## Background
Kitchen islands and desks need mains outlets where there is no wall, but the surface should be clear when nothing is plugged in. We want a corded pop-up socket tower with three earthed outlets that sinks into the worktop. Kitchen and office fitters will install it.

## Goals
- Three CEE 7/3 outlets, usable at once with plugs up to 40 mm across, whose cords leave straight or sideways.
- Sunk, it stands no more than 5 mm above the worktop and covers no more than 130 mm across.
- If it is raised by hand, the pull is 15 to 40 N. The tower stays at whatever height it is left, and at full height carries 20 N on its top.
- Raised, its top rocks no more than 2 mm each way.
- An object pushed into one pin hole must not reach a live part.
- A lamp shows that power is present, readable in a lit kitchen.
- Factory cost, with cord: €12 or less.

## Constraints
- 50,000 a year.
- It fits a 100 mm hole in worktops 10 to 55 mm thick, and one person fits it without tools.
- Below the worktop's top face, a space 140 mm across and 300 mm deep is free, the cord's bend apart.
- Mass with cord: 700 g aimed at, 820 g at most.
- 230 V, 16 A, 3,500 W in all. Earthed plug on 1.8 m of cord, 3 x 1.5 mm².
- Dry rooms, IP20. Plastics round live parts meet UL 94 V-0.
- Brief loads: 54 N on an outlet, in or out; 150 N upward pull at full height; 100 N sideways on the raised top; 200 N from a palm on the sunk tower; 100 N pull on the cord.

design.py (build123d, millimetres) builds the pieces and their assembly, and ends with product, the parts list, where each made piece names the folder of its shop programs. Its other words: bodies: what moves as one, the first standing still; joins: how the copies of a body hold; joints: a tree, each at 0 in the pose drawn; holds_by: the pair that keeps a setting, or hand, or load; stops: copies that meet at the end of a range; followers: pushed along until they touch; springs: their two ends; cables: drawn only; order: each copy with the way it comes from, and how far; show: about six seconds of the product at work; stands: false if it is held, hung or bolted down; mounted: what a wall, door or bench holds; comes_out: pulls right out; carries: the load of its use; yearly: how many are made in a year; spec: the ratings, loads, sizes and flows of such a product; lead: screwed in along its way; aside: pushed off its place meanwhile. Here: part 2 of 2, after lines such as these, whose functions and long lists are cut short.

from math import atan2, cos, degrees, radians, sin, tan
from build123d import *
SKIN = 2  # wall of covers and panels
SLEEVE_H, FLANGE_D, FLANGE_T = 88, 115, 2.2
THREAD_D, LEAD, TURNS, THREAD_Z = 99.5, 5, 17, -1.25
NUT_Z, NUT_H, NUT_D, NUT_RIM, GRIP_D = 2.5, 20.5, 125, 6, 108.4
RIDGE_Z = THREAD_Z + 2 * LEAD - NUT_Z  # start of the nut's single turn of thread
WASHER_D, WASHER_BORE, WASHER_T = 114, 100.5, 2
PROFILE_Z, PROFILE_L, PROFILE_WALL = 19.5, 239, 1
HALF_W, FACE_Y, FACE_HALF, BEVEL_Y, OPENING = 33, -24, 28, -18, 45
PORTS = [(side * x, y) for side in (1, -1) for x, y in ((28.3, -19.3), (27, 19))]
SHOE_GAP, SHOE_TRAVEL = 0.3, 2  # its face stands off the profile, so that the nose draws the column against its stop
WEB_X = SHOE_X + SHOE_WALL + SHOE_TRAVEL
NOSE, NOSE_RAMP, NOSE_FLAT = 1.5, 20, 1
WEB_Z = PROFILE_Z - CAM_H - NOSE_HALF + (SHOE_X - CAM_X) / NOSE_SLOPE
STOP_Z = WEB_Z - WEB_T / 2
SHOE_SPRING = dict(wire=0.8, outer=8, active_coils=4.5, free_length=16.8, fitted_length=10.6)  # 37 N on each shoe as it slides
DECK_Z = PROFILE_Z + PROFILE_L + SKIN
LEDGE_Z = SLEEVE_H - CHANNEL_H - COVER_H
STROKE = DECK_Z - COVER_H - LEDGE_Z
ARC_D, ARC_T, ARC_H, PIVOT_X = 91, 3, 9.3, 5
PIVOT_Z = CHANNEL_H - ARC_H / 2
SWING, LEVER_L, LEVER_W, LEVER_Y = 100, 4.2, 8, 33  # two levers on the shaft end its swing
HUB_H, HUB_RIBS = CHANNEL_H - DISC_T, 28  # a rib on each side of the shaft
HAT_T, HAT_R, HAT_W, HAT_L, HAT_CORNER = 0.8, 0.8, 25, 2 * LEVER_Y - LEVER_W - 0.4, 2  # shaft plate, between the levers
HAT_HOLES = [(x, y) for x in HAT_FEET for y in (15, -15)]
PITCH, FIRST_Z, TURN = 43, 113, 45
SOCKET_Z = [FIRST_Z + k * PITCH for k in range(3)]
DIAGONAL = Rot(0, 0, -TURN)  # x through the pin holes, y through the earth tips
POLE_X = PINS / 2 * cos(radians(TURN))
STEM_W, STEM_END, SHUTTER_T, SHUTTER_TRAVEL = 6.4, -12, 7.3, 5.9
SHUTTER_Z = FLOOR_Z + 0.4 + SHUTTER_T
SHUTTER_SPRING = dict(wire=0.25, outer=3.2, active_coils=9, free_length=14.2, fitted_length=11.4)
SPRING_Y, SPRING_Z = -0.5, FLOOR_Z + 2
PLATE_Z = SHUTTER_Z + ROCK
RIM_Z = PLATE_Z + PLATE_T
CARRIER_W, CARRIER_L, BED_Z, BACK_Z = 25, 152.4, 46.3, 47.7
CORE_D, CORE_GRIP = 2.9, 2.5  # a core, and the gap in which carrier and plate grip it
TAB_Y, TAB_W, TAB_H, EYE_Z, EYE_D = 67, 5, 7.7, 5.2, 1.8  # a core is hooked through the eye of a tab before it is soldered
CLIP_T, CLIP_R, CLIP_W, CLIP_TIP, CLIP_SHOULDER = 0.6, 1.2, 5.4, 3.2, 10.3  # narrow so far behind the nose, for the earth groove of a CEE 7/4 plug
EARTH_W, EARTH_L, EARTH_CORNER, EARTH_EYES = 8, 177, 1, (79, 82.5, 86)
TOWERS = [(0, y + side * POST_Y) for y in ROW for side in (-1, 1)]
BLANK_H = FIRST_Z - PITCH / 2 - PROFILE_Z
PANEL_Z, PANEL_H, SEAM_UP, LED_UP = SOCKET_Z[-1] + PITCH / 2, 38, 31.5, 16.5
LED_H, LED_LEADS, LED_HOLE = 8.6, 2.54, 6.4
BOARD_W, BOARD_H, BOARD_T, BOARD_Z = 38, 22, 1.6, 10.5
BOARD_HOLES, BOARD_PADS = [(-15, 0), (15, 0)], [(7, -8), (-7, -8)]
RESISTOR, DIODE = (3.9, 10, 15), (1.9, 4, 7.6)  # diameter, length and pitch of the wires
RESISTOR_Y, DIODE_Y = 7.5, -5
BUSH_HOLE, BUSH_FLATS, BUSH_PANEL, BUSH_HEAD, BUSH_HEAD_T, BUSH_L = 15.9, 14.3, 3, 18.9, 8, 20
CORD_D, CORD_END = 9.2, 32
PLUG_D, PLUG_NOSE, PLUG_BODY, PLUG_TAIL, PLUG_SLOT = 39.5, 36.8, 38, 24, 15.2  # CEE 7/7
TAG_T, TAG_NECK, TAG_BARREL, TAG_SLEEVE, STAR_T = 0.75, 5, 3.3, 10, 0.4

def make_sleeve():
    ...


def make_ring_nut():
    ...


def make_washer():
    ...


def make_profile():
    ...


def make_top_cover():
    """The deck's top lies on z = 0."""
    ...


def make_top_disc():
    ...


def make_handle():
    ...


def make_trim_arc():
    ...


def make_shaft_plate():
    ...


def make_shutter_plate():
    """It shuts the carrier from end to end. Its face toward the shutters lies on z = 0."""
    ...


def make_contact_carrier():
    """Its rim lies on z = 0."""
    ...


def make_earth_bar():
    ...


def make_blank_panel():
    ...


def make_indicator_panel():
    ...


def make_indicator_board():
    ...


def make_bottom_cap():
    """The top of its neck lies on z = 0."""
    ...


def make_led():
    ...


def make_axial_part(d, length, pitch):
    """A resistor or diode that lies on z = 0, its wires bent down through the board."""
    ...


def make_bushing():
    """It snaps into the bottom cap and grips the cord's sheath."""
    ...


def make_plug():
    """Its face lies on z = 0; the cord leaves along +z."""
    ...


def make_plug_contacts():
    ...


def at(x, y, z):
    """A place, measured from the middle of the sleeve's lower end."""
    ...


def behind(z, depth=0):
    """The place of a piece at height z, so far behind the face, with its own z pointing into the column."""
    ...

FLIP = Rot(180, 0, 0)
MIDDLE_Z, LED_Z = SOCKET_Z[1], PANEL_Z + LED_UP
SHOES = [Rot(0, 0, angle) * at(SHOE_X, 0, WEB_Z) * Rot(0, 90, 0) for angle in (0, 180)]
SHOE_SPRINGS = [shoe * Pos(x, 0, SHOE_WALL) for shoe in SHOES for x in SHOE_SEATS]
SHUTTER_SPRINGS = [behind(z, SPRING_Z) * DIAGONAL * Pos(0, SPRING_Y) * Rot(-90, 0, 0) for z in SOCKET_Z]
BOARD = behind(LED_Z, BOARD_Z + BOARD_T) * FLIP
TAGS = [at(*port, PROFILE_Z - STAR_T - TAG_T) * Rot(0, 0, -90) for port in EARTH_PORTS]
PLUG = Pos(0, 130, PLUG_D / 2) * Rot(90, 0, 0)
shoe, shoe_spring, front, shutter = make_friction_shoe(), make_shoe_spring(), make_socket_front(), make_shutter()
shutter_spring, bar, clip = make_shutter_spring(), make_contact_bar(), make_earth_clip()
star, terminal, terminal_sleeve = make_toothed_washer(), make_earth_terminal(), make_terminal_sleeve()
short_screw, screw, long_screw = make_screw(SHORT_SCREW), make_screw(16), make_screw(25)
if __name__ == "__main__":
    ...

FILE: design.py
    assembly = Compound(children=[
        at(0, 0, 0) * make_sleeve(),  # Sleeve-1
        at(0, 0, NUT_Z) * make_ring_nut(),  # Ring nut-1
        at(0, 0, NUT_Z + NUT_H) * make_washer(),  # Washer-1
        *[place * shoe for place in SHOES],  # Friction shoe
        *[place * shoe_spring for place in SHOE_SPRINGS],  # Shoe spring
        at(0, 0, PROFILE_Z) * make_profile(),  # Profile-1
        at(0, 0, DECK_Z) * make_top_cover(),  # Top cover-1
        at(0, 0, DECK_Z + HUB_H) * make_top_disc(),  # Top disc-1
        at(0, 0, DECK_Z + PIVOT_Z) * make_handle(),  # Handle-1
        at(0, 0, DECK_Z + PIVOT_Z) * make_trim_arc(),  # Trim arc-1
        at(-PIVOT_X, 0, DECK_Z) * make_shaft_plate(),  # Shaft plate-1
        *[at(x - PIVOT_X, y, DECK_Z + HAT_T) * short_screw for x, y in HAT_HOLES],  # Shaft plate screw
        *[at(x, y, DECK_Z + (PIVOT_Z if x > 0 else 0)) * screw for x, y in PORTS],  # Cover screw
        *[behind(z) * front for z in SOCKET_Z],  # Socket front
        *[behind(z, SHUTTER_Z) * DIAGONAL * shutter for z in SOCKET_Z],  # Shutter
        *[place * shutter_spring for place in SHUTTER_SPRINGS],  # Shutter spring
        behind(MIDDLE_Z, PLATE_Z) * make_shutter_plate(),  # Shutter plate-1
        behind(MIDDLE_Z, RIM_Z) * make_contact_carrier(),  # Contact carrier-1
        *[behind(MIDDLE_Z, BED_Z) * Rot(0, 0, angle) * Pos(POLE_X, 0) * Rot(0, 180, 0) * bar for angle in (0, 180)],  # Contact bar
        *[behind(z) * Rot(0, 0, TURN) * clip for z in SOCKET_Z],  # Earth clip
        behind(MIDDLE_Z, BACK_Z + CLIP_T) * make_earth_bar(),  # Earth bar-1
        *[behind(MIDDLE_Z, BACK_Z + 2 * CLIP_T) * Pos(x, y) * long_screw for x, y in TOWERS],  # Socket screw
        behind(PROFILE_Z + BLANK_H / 2) * make_blank_panel(),  # Blank panel-1
        behind(PANEL_Z + PANEL_H / 2) * make_indicator_panel(),  # Indicator panel-1
        BOARD * make_indicator_board(),  # Indicator board-1
        behind(LED_Z, LED_H) * FLIP * make_led(),  # LED-1
        BOARD * Pos(0, RESISTOR_Y, BOARD_T) * make_axial_part(*RESISTOR),  # Resistor-1
        BOARD * Pos(0, DIODE_Y, BOARD_T) * make_axial_part(*DIODE),  # Diode-1
        *[BOARD * Pos(x, y) * FLIP * short_screw for x, y in BOARD_HOLES],  # Board screw
        at(0, 0, PROFILE_Z) * make_bottom_cap(),  # Bottom cap-1
        *[at(x, y, STOP_Z - SKIN) * FLIP * screw for x, y in PORTS],  # Cap screw
        *[tag * Pos(0, 0, TAG_T) * star for tag in TAGS],  # Toothed washer
        *[tag * terminal for tag in TAGS],  # Earth terminal
        *[tag * terminal_sleeve for tag in TAGS],  # Terminal sleeve
        *[tag * FLIP * short_screw for tag in TAGS],  # Earth screw
        at(0, 0, STOP_Z - BUSH_PANEL) * FLIP * make_bushing(),  # Strain relief bushing-1
        PLUG * make_plug(),  # Mains plug-1
        PLUG * make_plug_contacts(),  # Plug contacts-1
    ])


def made(name, material, finish):
    return {name: {"folder": name.lower().replace(" ", "_"), "material": material, "finish": finish}}


def copies(name, count):
    return [f"{name}-{k + 1}" for k in range(count)]


def lead(d, finish, *through):
    return {"d": d, "finish": finish, "through": [["column", place.position, way] for place, way in through]}


ABOVE, BELOW, AHEAD, BEHIND = (0, 0, 1), (0, 0, -1), (0, -1, 0), (0, 1, 0)
EYE_Y, EYE_X, EARTH_Y, TAIL = FACE_Y + BED_Z - EYE_Z, POLE_X - 2.3, FACE_Y + BACK_Z + 2 * CLIP_T, CARRIER_L / 2
SHAFT = at(-PIVOT_X, 0, DECK_Z + PIVOT_Z).position
CORES = [(1, "brown plastic"), (-1, "blue plastic")]
OPEN = [sin(radians(TURN)), 0, -cos(radians(TURN))]
NUT_RUN = (SLEEVE_H - FLANGE_T - NUT_Z - NUT_H - WASHER_T) / LEAD * 360
NUT_OFF = (NUT_Z + RIDGE_Z + LEAD) / LEAD * 360
CORD_SET = "European mains plug CEE 7/7, 16 A, 1.8 m cord H05VV-F 3 x 1.5 mm2, 9.2 across"
RING = "crimp ring terminal M3, red, 0.5-1.5 mm2"

product = {
    "name": "Pull-up socket tower",
    "yearly": 50000,
    "pieces": {
        **made("Sleeve", "ABS", "#c4c6c8 paint"),
        **made("Ring nut", "ABS", "black plastic"),
        **made("Washer", "rubber EPDM", "#a8aaac rubber"),
        **made("Friction shoe", "PA6", "white plastic"),
        **made("Shoe spring", "spring steel", "steel"),
        **made("Profile", "aluminium 6063-T6", "aluminium"),
        **made("Top cover", "ABS V0", "#dcdddf paint"),
        **made("Top disc", "PC V0", "#dcdddf paint"),
        **made("Handle", "zinc", "satin chrome"),
        **made("Trim arc", "ABS", "satin chrome"),
        **made("Shaft plate", "galvanised steel DX51D", "zinc steel"),
        **made("Socket front", "PC V0", "black plastic"),
        **made("Shutter", "PA6 V0", "#1f8a3c plastic"),
        **made("Shutter spring", "spring steel", "steel"),
        **made("Shutter plate", "PC V0", "black plastic"),
        **made("Contact carrier", "PC V0", "black plastic"),
        **made("Contact bar", "phosphor bronze", "bronze"),
        **made("Earth clip", "phosphor bronze", "bronze"),
        **made("Earth bar", "brass C260", "brass"),
        **made("Blank panel", "PC V0", "black plastic"),
        **made("Indicator panel", "PC V0", "black plastic"),
        **made("Indicator board", "FR4", "green plastic"),
        **made("Bottom cap", "ABS V0", "black plastic"),
        **{name: {"bought": "TAPPING 2.9x9.5"} for name in ("Shaft plate screw", "Board screw", "Earth screw")},
        **{name: {"bought": "TAPPING 2.9x16"} for name in ("Cover screw", "Cap screw")},
        "Socket screw": {"bought": "TAPPING 2.9x25"},
        "LED": {"bought": "LED 5", "finish": "#a00f1e plastic"},
        "Resistor": {"bought": "flameproof resistor 100 kohm, 2 W, 500 V, 3.9 x 10", "material": "copper, tinned, with a ceramic body", "finish": "#b04a3a plastic", "grams": 0.5},
        "Diode": {"bought": "diode 1N4148, DO-35", "material": "copper, tinned, with a glass body", "finish": "#c4703a plastic", "grams": 0.1},
        "Toothed washer": {"bought": "toothed lock washer DIN 6797 J 3.2", "material": "spring steel", "finish": "zinc steel", "grams": 0.05},
        "Earth terminal": {"bought": RING, "material": "copper, tinned", "finish": "tin", "grams": 0.42},
        "Terminal sleeve": {"bought": RING, "material": "pvc", "finish": "red plastic", "grams": 0.08},
        "Strain relief bushing": {"bought": "strain relief bushing, hole 15.9 x 14.3, round cord 9.2", "material": "pa6", "finish": "black plastic", "grams": 3},
        "Mains plug": {"bought": CORD_SET, "material": "pvc", "finish": "black plastic", "grams": 235},  # with the whole cord
        "Plug contacts": {"bought": CORD_SET, "material": "brass, nickel plated", "finish": "nickel", "grams": 7},
    },
    "bodies": {
        "frame": ["Sleeve-1", "Mains plug-1", "Plug contacts-1", *copies("Shoe spring", 4)],
        "nut": ["Ring nut-1", "Washer-1"],  # the washer stops turning when it meets the worktop
        "column": ["Profile-1", "Top cover-1", "Top disc-1", "Trim arc-1", "Shaft plate-1", "Contact carrier-1", "Earth bar-1", "Blank panel-1", "Indicator panel-1",
                   "Indicator board-1", "LED-1", "Resistor-1", "Diode-1", "Bottom cap-1", "Shutter plate-1", "Strain relief bushing-1",
                   *copies("Toothed washer", 2), *copies("Earth terminal", 2), *copies("Terminal sleeve", 2), *copies("Earth screw", 2),
                   *copies("Shaft plate screw", 4), *copies("Cover screw", 4), *copies("Cap screw", 4), *copies("Board screw", 2),
                   *copies("Socket screw", 6), *copies("Socket front", 3), *copies("Shutter spring", 3), *copies("Contact bar", 2), *copies("Earth clip", 3)],
        "handle": ["Handle-1"],
        **{f"shoe {k}": [f"Friction shoe-{k}"] for k in (1, 2)},
        **{f"shutter {k}": [f"Shutter-{k}"] for k in (1, 2, 3)},
    },
    "joins": [
        *[[clip, "Earth bar-1", "weld"] for clip in copies("Earth clip", 3)],  # spot welds
        ["Top disc-1", "Top cover-1", "glue"],  # on the hub and its ribs
        *[[part, "Indicator board-1", "solder"] for part in ("LED-1", "Resistor-1", "Diode-1")],
        ["Strain relief bushing-1", "Bottom cap-1", "snap"],
        ["Shutter plate-1", "Contact carrier-1", "snap"],
        *[[shoe, "Sleeve-1", "snap"] for shoe in copies("Friction shoe", 2)],  # the barbs only end its slide inward
        ["Washer-1", "Ring nut-1", "rests"],
    ],
    "joints": [
        # both shoes hold the column: by friction on the way, and by their noses at full height
        {"name": "lift", "type": "slide", "on": "frame", "moves": "column", "at": at(0, 0, LEDGE_Z).position, "axis": ABOVE, "range": [-STROKE, 0], "holds_by": ["Friction shoe-1", "Profile-1"]},
        {"name": "handle", "type": "hinge", "on": "column", "moves": "handle", "at": SHAFT, "axis": BEHIND, "range": [0, SWING], "holds_by": "hand"},
        {"name": "nut", "type": "screw", "on": "frame", "moves": "nut", "at": at(0, 0, NUT_Z).position, "axis": ABOVE, "pitch": LEAD, "range": [-NUT_OFF, NUT_RUN], "comes_out": True},
        *[{"name": f"shoe {k}", "type": "slide", "on": "frame", "moves": f"shoe {k}", "at": at(side * WEB_X, 0, WEB_Z).position, "axis": [side, 0, 0], "range": [-SHOE_GAP, SHOE_TRAVEL]} for k, side in ((1, 1), (2, -1))],
        # a shutter also rocks on its ridge, and locks if only one pin presses it
        *[{"name": f"shutter {k}", "type": "slide", "on": "column", "moves": f"shutter {k}", "at": behind(z, SPRING_Z).position, "axis": OPEN, "range": [0, SHUTTER_TRAVEL]} for k, z in enumerate(SOCKET_Z, 1)],
    ],
    "stops": [
        {"joint": "lift", "at": 0, "between": ["Bottom cap-1", "Sleeve-1"]},
        {"joint": "lift", "at": -STROKE, "between": ["Top cover-1", "Sleeve-1"]},
        *[{"joint": f"shoe {k}", "at": end, "between": [f"Friction shoe-{k}", "Sleeve-1"]} for k in (1, 2) for end in (-SHOE_GAP, SHOE_TRAVEL)],
        *[{"joint": "handle", "at": end, "between": ["Handle-1", "Top cover-1"]} for end in (0, SWING)],
        *[{"joint": f"shutter {k}", "at": end, "between": [f"Shutter-{k}", f"Socket front-{k}"]} for k in (1, 2, 3) for end in (0, SHUTTER_TRAVEL)],
    ],
    "followers": [{"joint": f"shoe {k}", "between": [f"Friction shoe-{k}", "Profile-1", "Bottom cap-1"], "toward": -1} for k in (1, 2)],
    "springs": [
        *[{"copy": f"Shoe spring-{k + 1}", "from": [f"shoe {k // 2 + 1}", place.position], "to": ["frame", (place * Pos(0, 0, SHOE_SPRING["fitted_length"])).position]} for k, place in enumerate(SHOE_SPRINGS)],
        *[{"copy": f"Shutter spring-{k}", "from": [f"shutter {k}", place.position], "to": ["column", (place * Pos(0, 0, SHUTTER_SPRING["fitted_length"])).position]} for k, place in enumerate(SHUTTER_SPRINGS, 1)],
    ],

    "cables": [
        {"d": CORD_D, "finish": "black plastic", "through": [["column", at(0, 0, CORD_END).position, BELOW], ["column", at(0, 0, 0).position, BELOW],
                                                            ["frame", (PLUG * Pos(0, 0, PLUG_BODY + PLUG_TAIL)).position, BEHIND]]},
        # line and neutral cores: gripped in the carrier's notches, hooked through the eyes of the bars' lower tabs, and soldered
        *[lead(CORE_D, colour, (at(side * 1.8, -1, CORD_END), ABOVE), (at(side * POLE_X, EYE_Y, MIDDLE_Z - TAIL - 6), ABOVE), (at(side * POLE_X, EYE_Y, MIDDLE_Z - TAIL + 4), ABOVE),
               (at(side * EYE_X, EYE_Y, MIDDLE_Z - TAB_Y), (-side, 0, 0))) for side, colour in CORES],
        # the earth core, which is the slackest, and two bonds to the profile's bare end, each hooked through an eye of the earth bar and soldered
        lead(CORE_D, "green-yellow plastic", (at(0, 2, CORD_END), ABOVE), (at(20, 4, 46), ABOVE), (at(0, 12, MIDDLE_Z - EARTH_EYES[2] - 6), (-1, 1, 1)),
             (at(0, EARTH_Y - CLIP_T, MIDDLE_Z - EARTH_EYES[2]), BEHIND)),
        *[lead(CORE_D, "green-yellow plastic", (tag * Pos(TAG_NECK + 4, 0, TAG_BARREL / 2), AHEAD), (tag * Pos(TAG_NECK + TAG_SLEEVE, 0, TAG_BARREL / 2), AHEAD), (at(side * 13, 8, 28), ABOVE),
               (at(side * 7, 28, MIDDLE_Z - eye - 10), ABOVE), (at(0, EARTH_Y, MIDDLE_Z - eye), AHEAD)) for side, tag, eye in zip((1, -1), TAGS, EARTH_EYES)],
        # the indicator's sleeved leads, fixed like the cores at the upper ends of the bars
        *[lead(CORE_D, colour, (at(side * EYE_X, EYE_Y, MIDDLE_Z + TAB_Y), (side, 0, 0)), (at(side * POLE_X, EYE_Y, MIDDLE_Z + TAIL - 4), ABOVE),
               (at(side * POLE_X, EYE_Y, MIDDLE_Z + TAIL + 2), ABOVE), (at(side * POLE_X, 3, MIDDLE_Z + TAIL + 9), AHEAD), (BOARD * Pos(*pad), AHEAD)) for (side, colour), pad in zip(CORES, BOARD_PADS)],
    ],
    "order": [
        {"group": "earth", "steps": [{"put": ["Earth bar-1"]}, {"put": copies("Earth clip", 3), "from": AHEAD, "travel": 10}]},

        # the wires are soldered to the bars before these go into the plastic, but the cord's earth core only after the earth set has slid on; the cord is already through the bottom cap, and slides in it
        {"group": "contacts", "steps": [
            {"put": ["Contact carrier-1"]},
            {"put": copies("Contact bar", 2), "from": AHEAD, "travel": 20},
            {"put": ["Shutter plate-1"], "from": AHEAD, "travel": 20},
            {"put": ["@earth"], "path": [[0, 1, 0], [0, 0, -180]]}]},
        # the fronts lie face down in a nest, and all else comes from behind
        {"group": "outlets", "steps": [
            *[{"put": [name], "from": BEHIND, "travel": 35} for name in copies("Socket front", 3)],
            {"put": copies("Shutter spring", 3), "from": BEHIND, "travel": 15},
            {"put": copies("Shutter", 3), "from": BEHIND, "travel": 15},
            {"put": ["@contacts"], "from": BEHIND, "travel": 35},
            {"put": copies("Socket screw", 6), "from": BEHIND, "travel": 30}]},
        {"group": "lamp", "steps": [{"put": ["Indicator board-1"]}, *[{"put": [part], "from": AHEAD, "travel": 10} for part in ("Resistor-1", "Diode-1", "LED-1")]]},
        {"group": "indicator", "steps": [{"put": ["Indicator panel-1"]}, {"put": ["@lamp"], "from": BEHIND, "travel": 12}, {"put": copies("Board screw", 2), "from": BEHIND, "travel": 10}]},
        {"group": "column", "steps": [
            {"put": ["Profile-1"]},
            *[{"put": [name], "from": BELOW, "travel": PROFILE_L + 5} for name in ("@indicator", "@outlets", "Blank panel-1")],
            {"put": copies("Toothed washer", 2), "from": BELOW, "travel": 10},
            *[{"put": [f"Earth terminal-{k}", f"Terminal sleeve-{k}"], "from": BELOW, "travel": 10} for k in (1, 2)],
            {"put": copies("Earth screw", 2), "from": BELOW, "travel": 20},
            {"put": ["Bottom cap-1"], "from": BELOW, "travel": 25},
            {"put": copies("Cap screw", 4), "from": BELOW, "travel": 25},
            {"put": ["Strain relief bushing-1"], "from": BELOW, "travel": 20}]},
        *[{"group": f"brake {k}", "steps": [{"put": [f"Friction shoe-{k}"]}, {"put": [f"Shoe spring-{2 * k - 1}", f"Shoe spring-{2 * k}"], "from": [side, 0, 0], "travel": 12}]} for k, side in ((1, 1), (2, -1))],
        {"put": ["Sleeve-1"]},
        *[{"put": [f"@brake {k}"], "from": [-side, 0, 0], "travel": 20} for k, side in ((1, 1), (2, -1))],
        # the profile's upper end pushes the noses aside
        {"put": ["@column"], "from": BELOW, "travel": PROFILE_L + 25, "aside": {"Friction shoe-1": [NOSE, 0, 0], "Friction shoe-2": [-NOSE, 0, 0]}},
        {"put": ["Top cover-1"], "from": ABOVE, "travel": 15},
        {"put": ["Trim arc-1"], "from": ABOVE, "travel": 15},
        {"put": copies("Cover screw", 4), "from": ABOVE, "travel": 25},
        {"put": ["Handle-1"], "from": ABOVE, "travel": 15},
        {"put": ["Shaft plate-1"], "from": ABOVE, "travel": 15},
        {"put": copies("Shaft plate screw", 4), "from": ABOVE, "travel": 20},
        {"put": ["Top disc-1"], "from": ABOVE, "travel": 10},
        {"put": ["Washer-1"], "from": BELOW, "travel": 170},
        {"put": ["Ring nut-1"], "path": [[0, 0, -3 * LEAD], [0, 0, -150]], "lead": LEAD, "at": [0, 0, 0]},
        {"put": ["Mains plug-1", "Plug contacts-1"], "from": BEHIND, "travel": 20},  # it comes moulded on the cord, and passes through washer and nut
    ],
    "show": [
        {"move": {"lift": -STROKE}, "seconds": 1.4},
        {"move": {"handle": 90}, "seconds": 0.7},
        {"move": {"lift": 0}, "seconds": 1.4},
        {"move": {"handle": 0}, "seconds": 0.6},
        {"light": True, "seconds": 0.6},  # there is no switch: it glows whenever the cord is live
        {"move": {f"shutter {k}": SHUTTER_TRAVEL for k in (1, 2, 3)}, "seconds": 0.5},
        {"move": {f"shutter {k}": 0 for k in (1, 2, 3)}, "seconds": 0.4},
        {"move": {"nut": 720}, "seconds": 1},
    ],
    "carries": [{"on": ["Top disc-1"], "newtons": 20}],
    "stands": False,
    "mounted": ["Sleeve-1"],
    "spec": {"volts": 230, "watts": 3500, "ip": 20, "grams": 700, "loads": [
        *[{"on": "Socket front-3", "newtons": 54, "way": way} for way in (AHEAD, BEHIND)],
        {"on": "Handle-1", "newtons": 150, "way": ABOVE, "at": SHAFT},  # the raised handle pulls in line with its shaft
        {"on": "Top disc-1", "newtons": 200, "way": BELOW},  # a palm on the sunk column; raised, the shoes let go at about 50 N
        {"on": "Top cover-1", "newtons": 100, "way": BEHIND},
        {"on": "Strain relief bushing-1", "newtons": 100, "way": BELOW}]},
}
